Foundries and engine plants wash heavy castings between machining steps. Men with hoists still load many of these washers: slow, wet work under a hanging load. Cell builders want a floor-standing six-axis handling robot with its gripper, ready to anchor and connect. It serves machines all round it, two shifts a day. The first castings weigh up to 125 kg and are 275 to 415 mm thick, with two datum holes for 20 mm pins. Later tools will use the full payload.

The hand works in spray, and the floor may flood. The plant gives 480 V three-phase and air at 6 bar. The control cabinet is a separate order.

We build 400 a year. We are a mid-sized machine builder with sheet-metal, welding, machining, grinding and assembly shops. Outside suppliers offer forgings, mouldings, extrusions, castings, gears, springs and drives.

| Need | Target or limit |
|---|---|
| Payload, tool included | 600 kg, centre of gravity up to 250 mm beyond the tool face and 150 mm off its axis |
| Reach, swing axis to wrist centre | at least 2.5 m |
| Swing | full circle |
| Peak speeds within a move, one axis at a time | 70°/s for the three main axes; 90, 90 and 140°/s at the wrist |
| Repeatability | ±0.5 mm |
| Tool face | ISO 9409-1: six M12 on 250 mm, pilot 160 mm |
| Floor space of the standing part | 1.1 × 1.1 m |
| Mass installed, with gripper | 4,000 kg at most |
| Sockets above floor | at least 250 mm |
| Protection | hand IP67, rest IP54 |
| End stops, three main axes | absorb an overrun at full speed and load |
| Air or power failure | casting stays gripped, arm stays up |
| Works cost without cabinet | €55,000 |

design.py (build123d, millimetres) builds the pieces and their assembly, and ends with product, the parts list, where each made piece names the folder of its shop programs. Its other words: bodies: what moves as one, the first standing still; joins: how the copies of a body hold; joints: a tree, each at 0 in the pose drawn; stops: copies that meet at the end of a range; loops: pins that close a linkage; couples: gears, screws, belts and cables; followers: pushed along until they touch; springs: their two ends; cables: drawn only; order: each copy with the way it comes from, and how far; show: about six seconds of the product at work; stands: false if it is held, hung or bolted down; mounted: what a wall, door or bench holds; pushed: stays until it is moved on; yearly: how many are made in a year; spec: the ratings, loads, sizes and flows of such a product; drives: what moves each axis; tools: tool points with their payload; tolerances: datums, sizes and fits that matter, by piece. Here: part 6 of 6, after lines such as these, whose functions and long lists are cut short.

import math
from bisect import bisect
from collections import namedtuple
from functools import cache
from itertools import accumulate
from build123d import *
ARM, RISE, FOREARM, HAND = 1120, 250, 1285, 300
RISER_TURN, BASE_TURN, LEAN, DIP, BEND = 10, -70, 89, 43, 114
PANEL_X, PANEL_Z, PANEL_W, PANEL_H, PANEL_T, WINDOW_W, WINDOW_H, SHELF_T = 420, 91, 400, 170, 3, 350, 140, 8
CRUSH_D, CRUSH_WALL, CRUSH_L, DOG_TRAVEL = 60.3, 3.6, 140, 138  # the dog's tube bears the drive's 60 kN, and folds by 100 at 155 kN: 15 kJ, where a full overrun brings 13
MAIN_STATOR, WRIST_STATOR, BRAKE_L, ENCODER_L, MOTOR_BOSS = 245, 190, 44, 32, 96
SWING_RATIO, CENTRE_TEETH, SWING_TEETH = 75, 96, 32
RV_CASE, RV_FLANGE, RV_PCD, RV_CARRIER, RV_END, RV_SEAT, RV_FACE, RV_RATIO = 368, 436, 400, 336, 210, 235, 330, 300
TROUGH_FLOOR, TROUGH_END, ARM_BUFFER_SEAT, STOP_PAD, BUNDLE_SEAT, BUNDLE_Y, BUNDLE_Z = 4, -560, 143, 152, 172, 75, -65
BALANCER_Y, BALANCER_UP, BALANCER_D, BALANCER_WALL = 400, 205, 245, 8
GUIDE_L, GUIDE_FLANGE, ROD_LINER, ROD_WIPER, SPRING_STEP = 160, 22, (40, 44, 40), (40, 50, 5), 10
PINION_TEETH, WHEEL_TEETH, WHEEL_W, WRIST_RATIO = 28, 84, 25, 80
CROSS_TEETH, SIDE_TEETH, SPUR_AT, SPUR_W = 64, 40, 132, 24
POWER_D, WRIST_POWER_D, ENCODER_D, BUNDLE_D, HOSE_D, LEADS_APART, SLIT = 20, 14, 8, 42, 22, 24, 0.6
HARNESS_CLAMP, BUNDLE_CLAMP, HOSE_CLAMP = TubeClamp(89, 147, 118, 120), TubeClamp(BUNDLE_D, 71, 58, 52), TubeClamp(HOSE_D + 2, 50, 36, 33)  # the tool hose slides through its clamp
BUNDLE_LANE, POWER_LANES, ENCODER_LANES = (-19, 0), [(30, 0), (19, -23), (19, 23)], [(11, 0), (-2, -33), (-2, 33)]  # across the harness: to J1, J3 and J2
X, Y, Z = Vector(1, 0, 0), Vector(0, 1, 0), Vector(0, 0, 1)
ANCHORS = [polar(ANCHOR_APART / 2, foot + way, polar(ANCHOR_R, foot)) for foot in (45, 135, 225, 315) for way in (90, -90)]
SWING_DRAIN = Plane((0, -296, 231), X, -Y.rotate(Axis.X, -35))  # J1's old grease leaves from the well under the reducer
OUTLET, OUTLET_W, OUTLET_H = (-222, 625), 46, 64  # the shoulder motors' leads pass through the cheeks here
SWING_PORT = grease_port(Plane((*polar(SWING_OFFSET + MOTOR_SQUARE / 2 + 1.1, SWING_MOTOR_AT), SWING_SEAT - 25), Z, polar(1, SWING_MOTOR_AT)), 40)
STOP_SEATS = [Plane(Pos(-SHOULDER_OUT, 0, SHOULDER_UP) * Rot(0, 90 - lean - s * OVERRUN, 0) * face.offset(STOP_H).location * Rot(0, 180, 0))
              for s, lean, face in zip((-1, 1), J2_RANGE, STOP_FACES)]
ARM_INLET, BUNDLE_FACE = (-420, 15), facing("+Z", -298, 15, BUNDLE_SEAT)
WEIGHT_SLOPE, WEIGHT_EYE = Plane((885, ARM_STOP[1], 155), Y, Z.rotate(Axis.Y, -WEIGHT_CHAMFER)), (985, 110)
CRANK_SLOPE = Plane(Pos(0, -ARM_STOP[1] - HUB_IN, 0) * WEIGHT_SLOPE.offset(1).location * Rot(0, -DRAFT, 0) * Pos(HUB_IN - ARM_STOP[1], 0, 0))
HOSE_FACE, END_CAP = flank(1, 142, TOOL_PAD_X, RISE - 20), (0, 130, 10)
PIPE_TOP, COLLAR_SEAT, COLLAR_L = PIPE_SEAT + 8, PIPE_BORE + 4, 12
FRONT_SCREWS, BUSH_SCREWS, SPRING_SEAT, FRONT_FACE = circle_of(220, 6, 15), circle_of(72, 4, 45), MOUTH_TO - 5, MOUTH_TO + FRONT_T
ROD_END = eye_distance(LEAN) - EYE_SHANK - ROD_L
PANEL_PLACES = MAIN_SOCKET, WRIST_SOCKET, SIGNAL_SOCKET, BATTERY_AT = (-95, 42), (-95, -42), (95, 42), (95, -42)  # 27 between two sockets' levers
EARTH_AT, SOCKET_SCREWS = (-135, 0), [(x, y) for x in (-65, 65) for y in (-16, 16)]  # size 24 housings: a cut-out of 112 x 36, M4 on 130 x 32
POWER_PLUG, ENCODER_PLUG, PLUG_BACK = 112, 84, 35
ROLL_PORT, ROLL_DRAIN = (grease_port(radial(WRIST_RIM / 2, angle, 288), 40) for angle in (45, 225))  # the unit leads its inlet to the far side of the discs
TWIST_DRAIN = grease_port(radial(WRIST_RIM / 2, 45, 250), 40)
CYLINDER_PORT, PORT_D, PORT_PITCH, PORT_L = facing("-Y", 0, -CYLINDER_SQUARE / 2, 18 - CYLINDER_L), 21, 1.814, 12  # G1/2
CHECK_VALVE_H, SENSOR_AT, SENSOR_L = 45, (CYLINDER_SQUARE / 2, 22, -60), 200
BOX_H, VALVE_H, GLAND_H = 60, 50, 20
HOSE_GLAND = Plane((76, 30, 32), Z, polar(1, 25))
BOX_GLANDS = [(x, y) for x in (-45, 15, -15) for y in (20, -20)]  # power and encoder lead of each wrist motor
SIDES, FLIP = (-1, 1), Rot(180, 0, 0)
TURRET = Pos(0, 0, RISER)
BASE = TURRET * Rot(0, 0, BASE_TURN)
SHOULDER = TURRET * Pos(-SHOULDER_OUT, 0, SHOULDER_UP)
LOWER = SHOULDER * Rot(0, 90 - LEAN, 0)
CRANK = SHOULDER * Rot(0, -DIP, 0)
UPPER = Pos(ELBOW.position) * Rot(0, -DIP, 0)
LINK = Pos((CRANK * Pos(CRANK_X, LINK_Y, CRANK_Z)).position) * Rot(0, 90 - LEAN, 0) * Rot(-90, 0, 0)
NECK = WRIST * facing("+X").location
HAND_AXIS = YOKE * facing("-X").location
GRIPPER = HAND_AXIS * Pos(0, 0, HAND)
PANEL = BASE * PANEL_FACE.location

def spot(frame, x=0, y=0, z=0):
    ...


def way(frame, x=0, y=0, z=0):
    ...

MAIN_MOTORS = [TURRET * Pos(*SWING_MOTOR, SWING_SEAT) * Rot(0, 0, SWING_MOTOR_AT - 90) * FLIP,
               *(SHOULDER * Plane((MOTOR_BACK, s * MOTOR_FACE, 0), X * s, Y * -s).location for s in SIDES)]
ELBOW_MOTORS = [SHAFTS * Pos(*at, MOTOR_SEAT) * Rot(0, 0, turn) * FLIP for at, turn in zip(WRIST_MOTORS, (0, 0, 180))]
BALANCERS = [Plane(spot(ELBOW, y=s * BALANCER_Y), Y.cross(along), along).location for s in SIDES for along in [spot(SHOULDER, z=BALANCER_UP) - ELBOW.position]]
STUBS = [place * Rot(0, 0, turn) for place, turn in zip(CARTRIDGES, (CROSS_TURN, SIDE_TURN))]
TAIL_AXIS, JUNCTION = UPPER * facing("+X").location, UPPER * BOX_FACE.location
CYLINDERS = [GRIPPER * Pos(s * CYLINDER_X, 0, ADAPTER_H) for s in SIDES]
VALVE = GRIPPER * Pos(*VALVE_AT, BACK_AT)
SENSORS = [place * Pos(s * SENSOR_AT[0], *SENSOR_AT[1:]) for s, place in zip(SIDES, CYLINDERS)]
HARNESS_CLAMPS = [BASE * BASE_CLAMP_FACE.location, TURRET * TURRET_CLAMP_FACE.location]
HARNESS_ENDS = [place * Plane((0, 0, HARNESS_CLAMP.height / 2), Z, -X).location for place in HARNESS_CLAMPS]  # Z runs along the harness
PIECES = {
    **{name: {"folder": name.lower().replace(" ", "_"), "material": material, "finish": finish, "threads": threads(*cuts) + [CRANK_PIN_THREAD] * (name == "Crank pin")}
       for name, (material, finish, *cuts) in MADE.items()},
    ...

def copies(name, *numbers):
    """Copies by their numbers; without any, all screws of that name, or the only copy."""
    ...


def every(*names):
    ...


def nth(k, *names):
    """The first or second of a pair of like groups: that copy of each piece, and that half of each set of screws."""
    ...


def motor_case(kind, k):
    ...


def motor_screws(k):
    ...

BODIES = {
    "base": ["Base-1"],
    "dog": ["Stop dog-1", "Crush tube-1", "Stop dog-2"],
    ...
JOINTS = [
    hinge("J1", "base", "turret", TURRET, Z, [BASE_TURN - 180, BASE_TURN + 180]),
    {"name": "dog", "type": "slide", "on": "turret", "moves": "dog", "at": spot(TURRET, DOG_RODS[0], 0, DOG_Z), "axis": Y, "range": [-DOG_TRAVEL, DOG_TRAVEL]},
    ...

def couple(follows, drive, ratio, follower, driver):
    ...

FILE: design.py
COUPLES = [  # the J5 shaft also turns with J4, and the J6 shafts with J4 and J5, through the mitre gears; each couple names its main driver only
    couple("J1 input", "J1", SWING_RATIO, "Swing reducer input-1", "Swing reducer carrier-1"),
    couple("J1 rotor", "J1 input", CENTRE_TEETH / SWING_TEETH, "Swing pinion-1", "Centre gear-1"),
    couple("J2 rotor", "J2", RV_RATIO, "Shoulder reducer input-2", "Shoulder reducer case-2"),
    couple("J3 rotor", "J3", RV_RATIO, "Shoulder reducer input-1", "Shoulder reducer case-1"),
    couple("J4 shaft", "J4", WRIST_RATIO, "Roll reducer input-1", "Roll reducer carrier-1"),
    couple("J5 input", "J5", -WRIST_RATIO, "Bend reducer input-1", "Bend reducer case-1"),
    couple("J5 shaft", "J5 input", -1, "Large mitre gear-1", "Large mitre gear-2"),
    couple("J6 input", "J6", WRIST_RATIO, "Twist reducer input-1", "Twist reducer carrier-1"),
    couple("J6 side shaft", "J6 input", -1, "Small mitre gear-1", "Small mitre gear-2"),
    couple("J6 cross shaft", "J6 side shaft", -SIDE_TEETH / CROSS_TEETH, "Cross gear-1", "Side gear-1"),
    couple("J6 shaft", "J6 cross shaft", -1, "Middle mitre gear-1", "Middle mitre gear-2"),
    *(couple(f"J{k} rotor", f"J{k} shaft", WHEEL_TEETH / PINION_TEETH, f"{name} pinion-1", f"{name} wheel-1") for k, name in ((4, "Roll"), (5, "Bend"), (6, "Twist"))),
]
EFFICIENCY, MAIN_TORQUE, WRIST_TORQUE = 0.85, (52, 115), (22, 76)  # N m at the motor: rated, peak
SWING_LIMIT, SHOULDER_LIMIT, BEND_LIMIT, TWIST_LIMIT = (8000, 22000), (12500, 31000), (3700, 9300), (1900, 4700)  # what the reducers bear; the amplifier keeps to it
WRIST_GEARING = WRIST_RATIO * WHEEL_TEETH / PINION_TEETH


def drive(joint, kind, k, torque, ratio, speed, limit, **more):
    rated, peak = (min(round(t * ratio * EFFICIENCY, -1), most) for t, most in zip(torque, limit))
    return {"joint": joint, "by": nth(k, f"{kind} stator", f"{kind} rotor"), "rated": rated, "peak": peak, "speed": speed, "brake": True, **more}


DRIVES = [
    drive("J1", "Main", 1, MAIN_TORQUE, SWING_RATIO * CENTRE_TEETH / SWING_TEETH, 80, SWING_LIMIT),
    drive("J2", "Main", 3, MAIN_TORQUE, RV_RATIO, 80, SHOULDER_LIMIT), drive("J3", "Main", 2, MAIN_TORQUE, RV_RATIO, 80, SHOULDER_LIMIT),
    drive("J4", "Wrist", 1, WRIST_TORQUE, WRIST_GEARING, 100, BEND_LIMIT), drive("J5", "Wrist", 2, WRIST_TORQUE, WRIST_GEARING, 100, BEND_LIMIT, **{"with": "J4"}),
    drive("J6", "Wrist", 3, WRIST_TORQUE, WRIST_GEARING * SIDE_TEETH / CROSS_TEETH, 160, TWIST_LIMIT, **{"with": "J5"}),  # with J4 too
    {"joint": "jaw", "by": nth(1, "Air cylinder", "Cylinder rod"), "rated": 3900, "peak": 4700, "speed": 150},  # the second cylinder, on the same valve, gives as much again
]
PRESSED = [  # these gears are keyed too, and go on hot; the roll shaft, the two spindles and all motor shafts slide home on keys
    *((f"Harness grommet-{k}", f"Harness clamp-{(k + 2) // 3}") for k in range(1, 7)), *((f"Rod liner-{k}", f"Rod bush-{(k + 1) // 2}") for k in (1, 2, 3, 4)),
    *(pair for k in (1, 2) for pair in ((f"Pipe collar-{k}", "Cable pipe-1"), (f"Dowel-{k + 1}", "Turret-1"), nth(k, "Rod wiper", "Rod bush"))),
    *((f"Diamond pin-{k}", seat) for k, seat in enumerate(every("Crank cover", "Arm cover", "Forearm", "Tool flange", "Gripper adapter"), 1)),
    ("Dowel-1", "Forearm-1"), ("Base dowel-1", "Riser top-1"), ("Base diamond pin-1", "Riser top-1"),
    ("Striker-1", "Base-1"), ("Twist seal-2", "Bend spindle-1"), ("Cheek grommet-1", "Turret-1"), ("Cheek grommet-2", "Turret-1"),
    ("Pipe seal-1", "Base-1"), ("Balancer pin-1", "Crank cover-1"), ("Balancer pin-2", "Arm cover-1"),
    *((copy, "Link-1") for copy in BODIES["link"] if copy.startswith("Link ")), *((copy, "Forearm-1") for k in (1, 2) for copy in nth(k, "Elbow bearing outer", "Elbow seal", "End cap")),
    BODIES["J5 input"], BODIES["J6 input"], ("Carrier cap-1", "Twist reducer carrier-1"),
    *((copy, BODIES[body][0]) for body in ("J6 cross shaft", "J6 side shaft") for copy in BODIES[body][1:] if "gear" in copy or "bearing" in copy),
    *((copy, f"{seat}-1") for seat, *names in (
        ("Roll shaft", "Roll wheel", "Roll bearing inner"), ("Bend shaft", "Bend wheel", "Bend coupling", "Twist seal"), ("Twist shaft", "Twist wheel", "Twist coupling"),
        ("Bend wheel", "Middle bearing inner"), ("Twist wheel", "Core bearing inner"), ("Neck cartridge", "Mitre bearing outer", "Neck bearing outer", "Neck seal"),
        ("Forearm", "Roll bearing outer", "Roll seal", "Pinion bearing outer"), ("Roll wheel", "Bend seal"), ("Wrist body", "Yoke seal"),
        ("Swing pinion", "Swing bearing inner"), ("Roll pinion", "Pinion bearing inner"),
        ("Bend spindle", "Large mitre gear", "Mitre bearing inner", "Neck bearing inner", "Nose bearing outer", "Tail bearing outer"),
        ("Twist spindle", "Middle mitre gear", "Nose bearing inner", "Tail bearing inner")) for copy in every(*names)),
    ("Core bearing inner-2", "Twist wheel-1"), ("Yoke bearing outer-1", "Wrist body-1"), ("Yoke bearing inner-1", "Cartridge-1"),
    *((f"Stub bearing outer-{k}", f"Cartridge-{(k + 1) // 2}") for k in (1, 2, 3, 4)),
    *(pair for k in (1, 2) for pair in ((f"Eye bearing outer-{2 * k - 1}", f"Balancer end-{k}"), (f"Eye bearing outer-{2 * k}", f"Rod eye-{k}"))),
]
WELDED = [  # MAG fillets on plate and tube, TIG on the hoods and the gripper
    ("Floor plate-1", "Riser column-1"), ("Riser top-1", "Riser column-1"), ("Swing hood-1", "Swing hood top-1"), ("Elbow hood-1", "Elbow hood end-1"),
    ("Clamp shelf-1", "Connector panel-1"), *((f"Stop dog-{k}", "Crush tube-1") for k in (1, 2)),
    *(nth(k, *pair) for k in (1, 2) for pair in (("Shoulder hood", "Shoulder hood end"), ("Balancer end", "Balancer tube"), ("Mouth ring", "Balancer tube"))),
    *((f"{small}-{k}", f"{large}-{(k + 1) // 2}") for k in (1, 2, 3, 4) for small, large in (("Pocket lug", "Fork pocket"), ("Lifting boss", "Balancer tube"), ("Gripper leg", "Gripper rung"))),
    *((f"Gripper leg-{k}", "Gripper plate-1") for k in (1, 2, 3, 4)), *((f"Jaw rib-{k}", "Gripper jaw-1") for k in (1, 2)),
    *((f"Riser rib-{k}", other) for k in (1, 2, 3, 4) for other in every("Floor plate", "Riser column", "Riser top")),
]


# ================================================================ order of assembly
def put(what, come=None, travel=150):
    names = ([what] if what[0] == "@" or what[-1].isdigit() else copies(what)) if isinstance(what, str) else what
    return {"put": names, **({"from": come, "travel": travel} if come else {})}


def screw_in(what, come):
    """Screws come along their axis."""
    names = put(what)["put"]
    return put(names, come, int(PIECES[names[0].rpartition("-")[0]]["bought"].split("x")[1]) + 2)


def group(name, *steps):
    return {"group": name, "steps": list(steps)}


def bearing(place, k=1):
    return nth(k, f"{place} bearing inner", f"{place} bearing outer")


def gearbox(joint, k=1):
    return nth(k, *(f"{joint} reducer {part}" for part in ("case", "carrier", "input")))


def fit_motor(kind, k, place, pinion=None, *beforehand):
    number, back = k + 3 * (kind == "Wrist"), way(place, z=-1)
    geared = [put(pinion, -back, 80), put(f"Draw screw-{k + (kind == 'Wrist')}", -back, 110)] if pinion else []
    return [group(f"motor {number}", put([*motor_case(kind, k), f"{kind} rotor-{k}"]), put(f"Motor O-ring-{number}", -back, 80), *beforehand, *geared),
            put(f"@motor {number}", back, 400), screw_in(motor_screws(number), back)]


def fit_shoulder_drive(k, out, cover):
    return [group(f"shoulder reducer {k}", put(gearbox("Shoulder", k)), put(f"Hub O-ring-{k}", -out, 40)), put(f"@shoulder reducer {k}", out, 200), screw_in(nth(k, "Hub screw"), out),
            put(f"Shoulder O-ring-{k}", out, 30),
            group(cover.lower(), put(cover), put(f"Diamond pin-{k}", -out, 30), put(f"Balancer pin-{k}", out, 110), screw_in(nth(k, "Balancer pin screw"), -out),
                  put(f"Grease nipple-{k + 1}", -X, 15)), put(f"@{cover.lower()}", out),
            screw_in(nth(k, "Carrier screw"), out), screw_in(nth(k, "Ring screw"), out), put(f"Dowel-{k + 1}", out, 40), *fit_motor("Main", k + 1, MAIN_MOTORS[k])]


def fit_cartridge(k, gear):
    across = way(STUBS[k - 1], x=1)
    return [group(f"cartridge {k}", put(f"Cartridge-{k}"), put(f"Cartridge O-ring-{k}", Y, 60), put(bearing("Stub", 2 * k - 1), Y, 30), put(f"Stub shaft-{k}", -Y, 110), put(bearing("Stub", 2 * k), -Y, 60),
                  put(f"Shim-{k}", Y, 40), put(copies("Small key", 2 * k, 2 * k + 1), across, 60), put(gear, Y, 40)),
            put(f"@cartridge {k}", -Y), screw_in(nth(k, "Cartridge screw"), -Y)]


def fit_link_eye(eye):
    far, near = ([put(what, out, 50) for what in (bearing("Link", k), f"Link seal-{k}", f"Seal sleeve-{k}")] for k, out in ((2 * eye - 1, Y), (2 * eye, -Y)))
    return [*far, put(f"Bearing spacer-{eye}", -Y, 50), *near]


def fit_balancer(k, out):
    down = way(BALANCERS[k - 1], z=1)
    return [group(f"balancer housing {k}", put(f"Balancer tube-{k}"), put(f"Balancer end-{k}", -down, 30), put(f"Mouth ring-{k}", down, 30),
                  put(copies("Lifting boss", 2 * k - 1, 2 * k), way(BALANCERS[k - 1], x=-1), 30)),
            group(f"plunger {k}", put(f"Balancer rod-{k}"), put(f"Piston stud-{k}", -down, 40), put(f"Piston-{k}", -down, 70), put(f"Piston nut-{k}", -down, 30), put(f"Eye stud-{k}", down, 40),
                  put(f"Spring guide-{k}", down, 760), screw_in(nth(k, "Spring guide screw"), -down)),
            group(f"rod bush {k}", put(f"Rod bush-{k}"), put(f"Rod liner-{2 * k - 1}", -down, 50), put(f"Rod liner-{2 * k}", down, 70), put(f"Rod wiper-{k}", down, 20),
                  put(f"Grease nipple-{k + 10}", way(BALANCERS[k - 1], x=-1), 15)),
            group(f"balancer {k}", put(f"@balancer housing {k}"), put(bearing("Eye", 2 * k - 1), Y, 150), put(f"@plunger {k}", down, 480), put(f"Inner spring-{k}", down, 760),
                  put(f"Outer spring-{k}", down, 760), put(f"Front plate-{k}", down, 360), screw_in(nth(k, "Front plate screw"), down), put(f"@rod bush {k}", down, 500),
                  screw_in(nth(k, "Bush screw"), down), put(f"Rod eye-{k}", down, 40), put(bearing("Eye", 2 * k), Y, 60)),
            put(f"@balancer {k}", out, 60), put(copies("Pin cap", 2 * k - 1, 2 * k), out, 30), screw_in(copies("Pin cap screw", 2 * k - 1, 2 * k), out), screw_in(nth(k, "Jack plug"), -down)]


def fit_harness_clamp(k):
    along, out = way(HARNESS_ENDS[k - 1], z=1), way(HARNESS_CLAMPS[k - 1], z=1)
    return [group(f"harness clamp {k}", put(f"Harness clamp-{k}"), *(put(f"Harness grommet-{3 * k - n}", along, 40) for n in (2, 1, 0))),
            put(f"@harness clamp {k}", out), screw_in(nth(k, "Harness clamp screw"), out)]


def fit_hood(hood, end, come, along, numbers):
    return [group(hood.lower(), put(hood), put(end, along, 20)), put(f"@{hood.lower()}", along, 420), *(screw_in(copies("Hood screw", *some), out) for some, out in zip(numbers, come))]


BACK, AHEAD, OUT, BEHIND = way(UPPER, x=1), way(UPPER, x=-1), way(GRIPPER, z=1), way(BASE, x=1)
# Flange sealant goes under the turret, the cable pipe, the motor plate, the side cover, the gear cover and the neck cartridge, and into the wheels' keyways; it isn't drawn
# The leads go through the cable pipe one by one, plugs on. The lower clamp is closed on them outside the base, and the turret's last, when the slack has been drawn up
ORDER = [
    put("Floor plate"), put("Riser column", Z), put(copies("Riser rib", 1, 2, 3, 4), Z, 270), put("Riser top", Z), put(every("Base dowel", "Base diamond pin"), Z, 30),
    group("base", put("Base"), put("Striker", Z, 80), screw_in("Drain screw-1", way(BASE, *SWING_DRAIN.z_dir))), put("@base", Z), put(copies("Base washer", *range(1, 9)), Z, 20),
    screw_in("Base screw", Z), *({"put": [name], "path": [Z * -40, way(BASE, *at) * 250]} for k, at in enumerate(ANCHORS, 1) for name in (f"Base washer-{k + 8}", f"Base nut-{k}")),
    group("panel", put("Connector panel"), put("Clamp shelf", -BEHIND, 20), put(["Socket-1", "Socket-2", "Signal socket-1", "Battery box-1"], BEHIND, 30), screw_in("Socket screw", -BEHIND),
          screw_in("Earth screw", BEHIND), put("Earth terminal", -BEHIND, 20), put("Earth lock washer", -BEHIND, 20), put("Earth nut", -BEHIND, 20), *fit_harness_clamp(1)),
    put("@panel", BEHIND, 220), screw_in("Panel screw", BEHIND),
    put("Pipe seal", Z), group("swing reducer", put(gearbox("Swing")), put("Swing O-ring", -Z, 70)), put("@swing reducer", Z),
    screw_in("Swing case screw", Z), put("Centre gear", Z), screw_in("Centre gear screw", Z),
    group("dog", put("Crush tube"), put("Stop dog-1", -Y, 20), put("Stop dog-2", Y, 20)),
    group("turret", put("Turret"), put("@dog", -Z, 80), put(copies("Dog rod", 1, 2), Y, 620), screw_in(copies("Dog screw", 1, 2), -Z)), put("@turret", Z), screw_in("Deck screw", Z),
    group("cable pipe", put("Cable pipe"), put("Pipe collar-1", -Z, 20), put("Pipe collar-2", Z, 20)), put("@cable pipe", Z, 350), screw_in("Pipe screw", Z),
    *fit_harness_clamp(2), put("Cheek grommet-1", -Y, 40), put("Cheek grommet-2", Y, 40),
    *fit_motor("Main", 1, MAIN_MOTORS[0], "@swing pinion", group("swing pinion", put("Swing pinion"), put(bearing("Swing"), Z, 110))), put("Grease nipple-1", SWING_PORT[0].face.z_dir, 15),
    put("Cable bracket", Z), screw_in("Bracket screw", Z), put(copies("Deck buffer", 1, 2), Z), *fit_hood("Swing hood-1", "Swing hood top-1", [way(MAIN_MOTORS[0], x=1)], Z, [(1, 2)]),
    *(put(f"Arm buffer-{k}", seat.z_dir, 30) for k, seat in enumerate(STOP_SEATS, 1)),
    group("arm and crank", put("Lower arm"), put("Drain plug-2", -Y, 15), put(bearing("Hub"), -Y), group("crank", put("Crank"), put("Drain plug-1", Y, 80), put("Buffer-2", way(CRANK, *CRANK_SLOPE.z_dir), 40)), put("@crank", -Y),
          put("Clamp ring", Y, 60), screw_in("Clamp ring screw", -Y),
          put("Arm plate", way(LOWER, z=1)), screw_in("Arm plate screw", way(LOWER, z=1)), put("Buffer-1", way(LOWER, z=1)),
          put("Bundle clamp", way(LOWER, z=1)), screw_in("Bundle clamp screw", way(LOWER, z=1))),
    put("@arm and crank", Z, 600), *fit_shoulder_drive(2, Y, "Arm cover"), *fit_shoulder_drive(1, -Y, "Crank cover"),
    group("roll shaft", put("Roll shaft"), put(bearing("Roll"), BACK, 80), put("Roll key", Y, 40), put("Roll wheel", BACK, 60), put("Bend seal", BACK, 40)),
    group("bend shaft", put("Bend shaft"), put("Large key-2", Y, 20), group("bend wheel", put("Bend wheel"), put(bearing("Middle"), AHEAD, 20)), put("@bend wheel", BACK, 60), put("Twist seal-1", BACK, 30)),
    group("twist shaft", put("Twist shaft"), put("Twist key-2", Y, 20),
          group("twist wheel", put("Twist wheel"), put(bearing("Core", 1), AHEAD, 20), put(bearing("Core", 2), BACK, 20)), put("@twist wheel", BACK, 60)),
    group("spindles", put("Bend spindle"), put(bearing("Nose"), AHEAD, 50), put("Twist spindle", BACK, 260), put(bearing("Tail"), BACK, 90), put("Twist seal-2", BACK, 80)),
    group("neck cartridge", put("Neck cartridge"), put(bearing("Mitre"), AHEAD, 30), put("@spindles", BACK, 270), put("Neck seal", BACK, 170), put(bearing("Neck"), BACK, 160),
          put(["Large shim-1", "Shim-3"], AHEAD, 80), put("Large key-3", Y, 60), *({"put": [f"Long {name} key-1"], "path": [Y * 8, BACK * 140]} for name in ("bend", "twist")), {"put": ["Small key-1"], "path": [Y * 4, AHEAD * 40]},
          put("Large mitre gear-1", AHEAD, 80), put("Middle mitre gear-1", AHEAD, 40)),
    group("roll reducer", put(gearbox("Roll")), put("Case O-ring-1", BACK, 180), put("Carrier O-ring-1", AHEAD, 20),
          put("Grease nipple-6", way(NECK, *ROLL_PORT[0].face.z_dir), 15), put("Drain plug-4", way(NECK, *ROLL_DRAIN[0].face.z_dir), 15)),
    group("wrist", put("Wrist body"), put("@neck cartridge", BACK, 280), screw_in("Neck cartridge screw", BACK), put("@roll reducer", BACK, 80), screw_in("Neck screw", BACK)),

    group("forearm", put("Forearm"), *(step for k, s in enumerate(SIDES, 1) for step in (put(what, Y * s) for what in (f"End cap-{k}", bearing("Elbow", k), f"Elbow seal-{k}"))),
          put(["Roll seal-1", "Pinion bearing outer-1"], BACK, 200), put("@roll shaft", BACK, 1850), put("@bend shaft", BACK, 2100), put("@twist shaft", BACK, 2150),
          *({"put": [name], "path": [Y * 8, AHEAD * 200]} for name in every("Long roll key", "Large key", "Twist key")), put("Twist coupling", AHEAD, 80), put("Bend coupling", AHEAD),
          put(["Dowel-1", "Diamond pin-3"], BACK, 30), put("Motor plate", BACK, 600), screw_in("Motor plate screw", BACK), put("Grease nipple-4", BACK, 15),
          screw_in("Drain screw-2", way(UPPER, z=1)), put("Drain plug-3", way(UPPER, z=-1), 15),
          *fit_motor("Wrist", 1, ELBOW_MOTORS[0], "@roll pinion", group("roll pinion", put("Roll pinion"), put("Pinion bearing inner", AHEAD, 30))),
          *(step for k, name in ((2, "Bend"), (3, "Twist")) for step in fit_motor("Wrist", k, ELBOW_MOTORS[k - 1], f"{name} pinion")),
          put("Junction box", BACK), screw_in("Junction box screw", BACK), put("Side cover", -Y), screw_in("Side cover screw", -Y), put("Hose clamp", Y), screw_in("Hose clamp screw", Y),
          put("@wrist", AHEAD, 280), screw_in("Roll case screw", AHEAD),
          put(bearing("Yoke"), -Y), put("Yoke seal", -Y), put("Yoke", OUT, 300),
          group("bend reducer", put(gearbox("Bend")), put("Large mitre gear-2", -Y, 60), put("Carrier O-ring-2", -Y, 70), put("Case O-ring-2", -Y, 100)), put("@bend reducer", Y),
          screw_in("Bend carrier screw", Y), screw_in("Bend case screw", Y), put("Cover O-ring", Y, 20), put("Bend cover", Y), screw_in("Bend cover screw", Y), put("Drain plug-5", Y, 15),
          *fit_cartridge(1, "Middle mitre gear-2"), *fit_cartridge(2, "Small mitre gear-1"),
          put("Cross gear", -Y, 60), put("Side gear", -Y, 60), put("Gear cover", -Y), screw_in("Gear cover screw", -Y), put("Grease nipple-5", -Y, 15),
          group("twist reducer", put(gearbox("Twist")), put("Small mitre gear-2", -OUT, 40), put("Carrier cap", OUT, 20),
                put("Case O-ring-3", -OUT, 70), put("Drain plug-6", way(HAND_AXIS, *TWIST_DRAIN[0].face.z_dir), 15)),
          put("@twist reducer", OUT, 80), screw_in("Twist case screw", OUT),
          group("tool flange", put("Tool flange"), put("Diamond pin-4", OUT, 30)), put("@tool flange", OUT, 40), screw_in("Flange screw", OUT)),
    put("@forearm", way(UPPER, z=1), 300),
    *(step for k, s in enumerate(SIDES, 1) for step in (
        group(f"elbow pin {k}", put(f"Elbow pin-{k}"), put(f"Elbow shim-{k}", Y * -s, 40), put(f"Grease nipple-{k + 6}", way(LOWER, x=-1), 15)),
        put(f"@elbow pin {k}", Y * s), screw_in(nth(k, "Elbow pin screw"), Y * s))),
    group("link", put("Link"), *fit_link_eye(1), *fit_link_eye(2), put(copies("Grease nipple", 9, 10), way(LINK, y=-1), 15)),
    put("@link", Z, 300), put("Crank pin", -Y, 260), screw_in("Crank pin screw", -Y), put("Locknut", Y, 30), put("Link pin", Y, 160), put("Link cap", -Y, 20), screw_in("Link cap screw", -Y),
    group("counterweight", put("Counterweight"), put("Buffer-3", way(CRANK, *WEIGHT_SLOPE.z_dir), 40)), put("@counterweight", BACK, 200), screw_in("Counterweight screw", -Y),
    *fit_balancer(1, -Y), *fit_balancer(2, Y),
    *(step for k, s in enumerate(SIDES, 1) for step in (
        group(f"fork pocket {k}", put(f"Fork pocket-{k}"), put(copies("Pocket lug", 2 * k - 1, 2 * k), Y * -s, 20)), put(f"@fork pocket {k}", Y * s), screw_in(nth(k, "Lug screw"), Y * s),
        *fit_hood(f"Shoulder hood-{k}", f"Shoulder hood end-{k}", [Z], Y * s, [(2 * k + 1, 2 * k + 2)]), put(f"Hood plug-{k}", Z, 15))),
    *fit_hood("Elbow hood-1", "Elbow hood end-1", [Y, -Y], BACK, [(7, 8), (9, 10)]),
    group("gripper frame", put("Gripper plate"), put(copies("Gripper leg", 1, 2, 3, 4), OUT, 20), put(copies("Gripper rung", 1, 2), OUT, 100)),
    group("gripper", put("@gripper frame"), *(put(nth(k, "Air cylinder", "Cylinder rod"), -OUT, 80) for k in (1, 2)), screw_in("Cylinder screw", OUT),
          put("Valve", -OUT, 20), screw_in("Valve screw", OUT), *(put(f"Jaw sensor-{k}", Y * s, 20) for k, s in enumerate(SIDES, 1)),
          group("jaw", put("Gripper jaw"), put(copies("Jaw rib", 1, 2), -OUT, 20), put(copies("Guide rod", 1, 2), -OUT, 40), screw_in("Guide rod screw", OUT), put(copies("Locating pin", 1, 2), OUT, 30)),
          put(copies("Floating bush", 1, 3), OUT, 30), put("@jaw", OUT, 930), put(copies("Floating bush", 2, 4), OUT, 30), screw_in("Jaw screw", OUT),
          put(copies("Guide bush", 1, 2), -OUT, 360), put("Guide bush screw", -OUT, 360), put(copies("Check valve", 1, 2), way(GRIPPER, y=-1), 20)),
    group("adapter", put("Gripper adapter"), put("Diamond pin-5", OUT, 30)), put("@adapter", OUT, 30), screw_in("Tool screw", OUT), put("@gripper", OUT, 30), put("Gripper screw", OUT, 200),
]


# ================================================================ cables
def via(body, frame, point, heading):
    return [body, spot(frame, *point), way(frame, *heading)]


def cable(d, *through, finish="black rubber"):
    return {"d": d, "finish": finish, "through": list(through)}


def plug(body, motor, length, d):
    """Where a lead enters a motor's power or encoder socket."""
    return via(body, motor, (0, -POWER_PLUG, PLUG_BACK - length) if d > ENCODER_D else (0, -ENCODER_PLUG, -length - BRAKE_L - ENCODER_L / 2), Y)


def through_clamp(body, frame, face, size):
    return [via(body, frame * face.location, (x, 0, size.height / 2), -X) for x in (15, -15)]


def from_socket(socket, along):
    return via("base", PANEL, (socket[0] + along, socket[1], PANEL_T - GLAND_H), -Z)


def up_the_pipe(lane):
    """A lane of the harness from the base's clamp to the turret's: 0.9 m in which it twists freely, by 200 degrees a metre at most."""
    bend, level = 107, 66
    stations = [*(("base", HARNESS_ENDS[0] * Pos(0, 0, z)) for z in (-15, 15)), ("base", BASE * Plane((bend, 0, level), Z, -X).location), ("base", BASE * Pos(0, 0, level + bend)),
                ("turret", TURRET * Pos(0, 0, PIPE_TOP + 60) * Rot(0, 0, BASE_TURN / 3)), *(("turret", HARNESS_ENDS[1] * Pos(0, 0, z)) for z in (-15, 15))]
    return [via(body, frame, lane, Z) for body, frame in stations]


def main_lead(k, d):
    """From its socket to the turret's clamp."""
    socket, lanes = (MAIN_SOCKET, POWER_LANES) if d == POWER_D else (SIGNAL_SOCKET, ENCODER_LANES)
    return [from_socket(socket, lanes[k][1]), *up_the_pipe(lanes[k])]


def shoulder_lead(sign, d):
    (x, z), lift, k = OUTLET, LEADS_APART / 2 * (1 if d == POWER_D else -1), 1 + (sign > 0)
    return cable(d, *main_lead(k, d), via("turret", TURRET, (x - 28, sign * 95, z + 100 + lift), (-0.1, sign * 0.6, -1)),
                 *(via("turret", TURRET, (x, sign * y, z + lift), Y * sign) for y in (200, 360)), plug("turret", MAIN_MOTORS[k], MAIN_STATOR, d))


def swing_lead(d, z):
    motor, up = MAIN_MOTORS[0], (POWER_LANES if d == POWER_D else ENCODER_LANES)[0][0] + 30
    return cable(d, *main_lead(0, d), via("turret", HARNESS_ENDS[1], (up, 70, 85), Y), via("turret", HARNESS_ENDS[1], (up, 140, 10), -Z), via("turret", motor, (-125, 0, z), -Y),
                 via("turret", motor, (-125, -125, z), -Y), via("turret", motor, (-62, -190, z), X), plug("turret", motor, MAIN_STATOR, d))


def wrist_lead(k, d, *points):
    across, up = BOX_GLANDS[2 * k + (d == ENCODER_D)]
    behind = [via("forearm", JUNCTION, (across, up + 15, 265), (0, 0.2, 1))] * bool(points)
    return cable(d, via("forearm", JUNCTION, (across, up, BOX_H + GLAND_H), Z), *behind, *(via("forearm", UPPER, *point) for point in points), plug("forearm", ELBOW_MOTORS[k], WRIST_STATOR, d))


def on_gripper(d, *points):
    return cable(d, *(via("flange", *point) for point in points))


# Supply, all from the controller's cabinet through the three sockets of the base:
#   servo amplifier, 3 x 480 V; breaker and fuses are in the cabinet
#     Socket-1, 70 A contacts: 32 A at stall and 70 A peak to each main motor, by a lead of 4 x 10 mm2 that bears 36 A in the bunch
#     Socket-2, 70 A contacts: 14 A at stall and 48 A peak to each wrist motor, by a lead of 4 x 2.5 mm2 that bears 16 A in the bundle
#   protective earth: a core in each power lead, and a lead from the sockets to its own screw in the panel, which is left bare there and at its seat
#   brake supply, 90 V DC, 0.5 A each: one pair in each power lead; the cabinet's two-channel stop circuit drops amplifier and brakes
#   5 V, 0.3 A each, and serial data: one lead from the signal socket to each of the six encoders; 6 V from the battery box joins all six there, and keeps the counts
#   24 V, 1 A, and air at 6 bar: from the signal socket through bundle, junction box and tool hose to the gripper's valve; its pressure switch and the jaw's two sensors answer the same way
# The sleeved bundle holds the leads of J4 to J6 and the tool. All leads are robot cable for 360 degrees of twist a metre.
# At the shoulder the bundle is clamped on the turret and on the lower arm, and folds in one plane between the arm's legs.
# The tool hose slides in its clamp: its loop at the wrist and its arch over the forearm give what a full turn of J4 or J6 takes.
# A check valve in each cylinder's port keeps the grip if the air fails; a pilot tube from the opening line, twinned with its hose, lets it go.
CABLES = [
    swing_lead(POWER_D, -205), swing_lead(ENCODER_D, -240), *(shoulder_lead(s, d) for s in SIDES for d in (POWER_D, ENCODER_D)),
    cable(4, via("base", PANEL, (*BATTERY_AT, PANEL_T), -Z), via("base", PANEL, (BATTERY_AT[0] + 24, 0, -48), (1, 1, 0)),
          via("base", PANEL, (SIGNAL_SOCKET[0] + 48, SIGNAL_SOCKET[1], PANEL_T - GLAND_H), Z)),
    cable(6, from_socket(WRIST_SOCKET, -48), via("base", PANEL, (EARTH_AT[0] + 24, -18, -56), (1, 0.6, 0)), via("base", PANEL, (EARTH_AT[0] + 52, EARTH_AT[1], -28), Z),
          via("base", PANEL, (EARTH_AT[0] + 24, EARTH_AT[1], -3.5), -X), finish="#6fae2e plastic"),
    cable(20, from_socket(SIGNAL_SOCKET, -16), via("base", HARNESS_ENDS[0], (BUNDLE_LANE[0], 10, -15), Z), finish="#77707c plastic"),
    cable(BUNDLE_D, from_socket(WRIST_SOCKET, 34), *up_the_pipe(BUNDLE_LANE), via("turret", SHOULDER, (20, 10, 20), (-0.6, 0, 1)),
          *through_clamp("lower arm", LOWER, BUNDLE_FACE, BUNDLE_CLAMP), via("lower arm", LOWER, (*ARM_INLET, 150), (-1, 0, -1.2)),
          via("lower arm", LOWER, (-485, 25, 20), (-0.4, 0.1, -1)), via("lower arm", LOWER, (-650, 60, -90), (-1, 0.15, 0)),
          via("lower arm", LOWER, (-880, BUNDLE_Y, BUNDLE_Z), (-1, 0, 0.25)), via("forearm", UPPER, (55, BUNDLE_Y, -40), (0.45, 0, 1)),
          via("forearm", JUNCTION, (0, 0, -GLAND_H), Z), finish="#77707c plastic"),
    *(wrist_lead(k, d, ((660, s * y, 280), Z), ((x, s * 134, z), -X)) for k, s in enumerate(SIDES) for d, x, y, z in ((WRIST_POWER_D, 560, 110, 400), (ENCODER_D, 615, 134, 350))),
    wrist_lead(2, WRIST_POWER_D), wrist_lead(2, ENCODER_D),
    cable(HOSE_D, via("forearm", JUNCTION, HOSE_GLAND.origin, HOSE_GLAND.z_dir), via("forearm", UPPER, (304, 245, 86), (-0.6, 1, 0.4)),
          via("forearm", UPPER, (180, 295, 210), (-1, 0, 0.9)), via("forearm", UPPER, (-150, 215, 540), (-0.8, 0, 1)), via("forearm", UPPER, (-440, 215, 680), -X),
          via("forearm", UPPER, (-734, 200, 460), (-0.1, -0.1, -1)), *through_clamp("forearm", UPPER, HOSE_FACE, HOSE_CLAMP),
          via("forearm", UPPER, (-1180, 400, 230), (-1, 0.9, 0)), via("forearm", UPPER, (-1560, 520, 240), (-0.6, -1, 0.1)),
          via("flange", VALVE, (70, -205, -310), (-0.4, 0.7, 1)), via("flange", VALVE, (0, 0, -VALVE_H), Z)),
    on_gripper(8, (VALVE, (10, 50, -25), Y), (CYLINDERS[1], (-48, 115, -22), X), (CYLINDERS[1], (0, 55, -20), -Y)),
    on_gripper(8, (VALVE, (-10, 50, -25), Y), (GRIPPER, (0, 185, 45), -X), (CYLINDERS[0], (70, 150, -22), -X), (CYLINDERS[0], (0, 55, -20), -Y)),
    *(on_gripper(8, (VALVE, (10 * s, -50, -25), -Y), *[(GRIPPER, (0, -185, 45), -X)] * (s < 0), (GRIPPER, (s * 280, -185, -90), (s * 0.4, 0, -1)),
                 (place * CYLINDER_PORT.location, (0, 0, CHECK_VALVE_H), -Z)) for s, place in zip(SIDES, CYLINDERS)),
    *(on_gripper(4, (VALVE, (10 * s, 50, -40), Y), *[(GRIPPER, (0, 185, 33), -X)] * (s < 0), (place, (-s * 55, 70, 22), X * s), (place, (s * 14, 22, 32), -Y), (place, (0, 0, 0), (-s * 0.4, 0, -1)))
      for s, place in zip(SIDES, SENSORS)),
]

product = {
    "name": "Six-axis handling robot, 600 kg, with parallel link",
    "yearly": 400,
    "pieces": PIECES,
    "bodies": BODIES,
    "joins": [*([*pair, "press"] for pair in PRESSED), *([*pair, "weld"] for pair in WELDED), *([*nth(k, "Hood plug", "Shoulder hood"), "snap"] for k in (1, 2)),
              *([*nth(k, "Jaw sensor", "Air cylinder"), "clamp"] for k in (1, 2))],
    "joints": JOINTS,
    "loops": [{"between": ["link", "forearm"], "at": spot(LINK, -ARM), "axis": Y},
              *({"between": [f"balancer rod {k}", "turret"], "at": spot(SHOULDER, 0, s * BALANCER_Y, BALANCER_UP), "axis": Y} for k, s in enumerate(SIDES, 1))],
    "couples": COUPLES,
    "followers": [{"joint": "dog", "between": [f"Stop dog-{k}", "Striker-1"], "pushed": True} for k in (1, 2)],
    "stops": [{"joint": "dog", "at": s * DOG_TRAVEL, "between": [f"Stop dog-{k}", "Turret-1"]} for k, s in enumerate(SIDES, 1)],
    "springs": [{"copy": f"{name}-{k}", "from": [f"balancer rod {k}", spot(place, z=ROD_END + step)], "to": [f"balancer {k}", spot(place, z=SPRING_SEAT - step)]}
                for k, place in enumerate(BALANCERS, 1) for name, step in (("Outer spring", 0), ("Inner spring", SPRING_STEP))],
    "drives": DRIVES,
    "tools": [{"on": "Tool flange-1", "at": GRIPPER.position, "payload_kg": 600}],  # the gripper counts toward it
    "tolerances": {"together": [["Crank cover", "Turret"], ["Arm cover", "Turret"]]},  # each cheek's dowel hole is reamed through its cover, once that is tight
    "cables": CABLES,
    "order": ORDER,
    "show": [{"move": {"jaw": 120}, "seconds": 0.8},
             {"move": {"J2": -70, "J3": 35, "J5": 60}, "seconds": 1.4},
             {"move": {"J1": -110, "J4": 90, "J5": 130, "J6": -180}, "seconds": 1.8},
             {"move": {"J2": -40, "J3": 30, "J4": 0, "J5": 127}, "seconds": 1.2},
             {"move": {"jaw": 0}, "seconds": 0.8},
             {"move": {"J1": 0, "J2": 0, "J3": 0, "J5": 0, "J6": 0}, "seconds": 1.8}],
    "stands": False,
    "mounted": ["Floor plate-1"],  # its anchors belong to the floor
    "spec": {"grams": 1000 * (2800 + 270 + 100)},
}
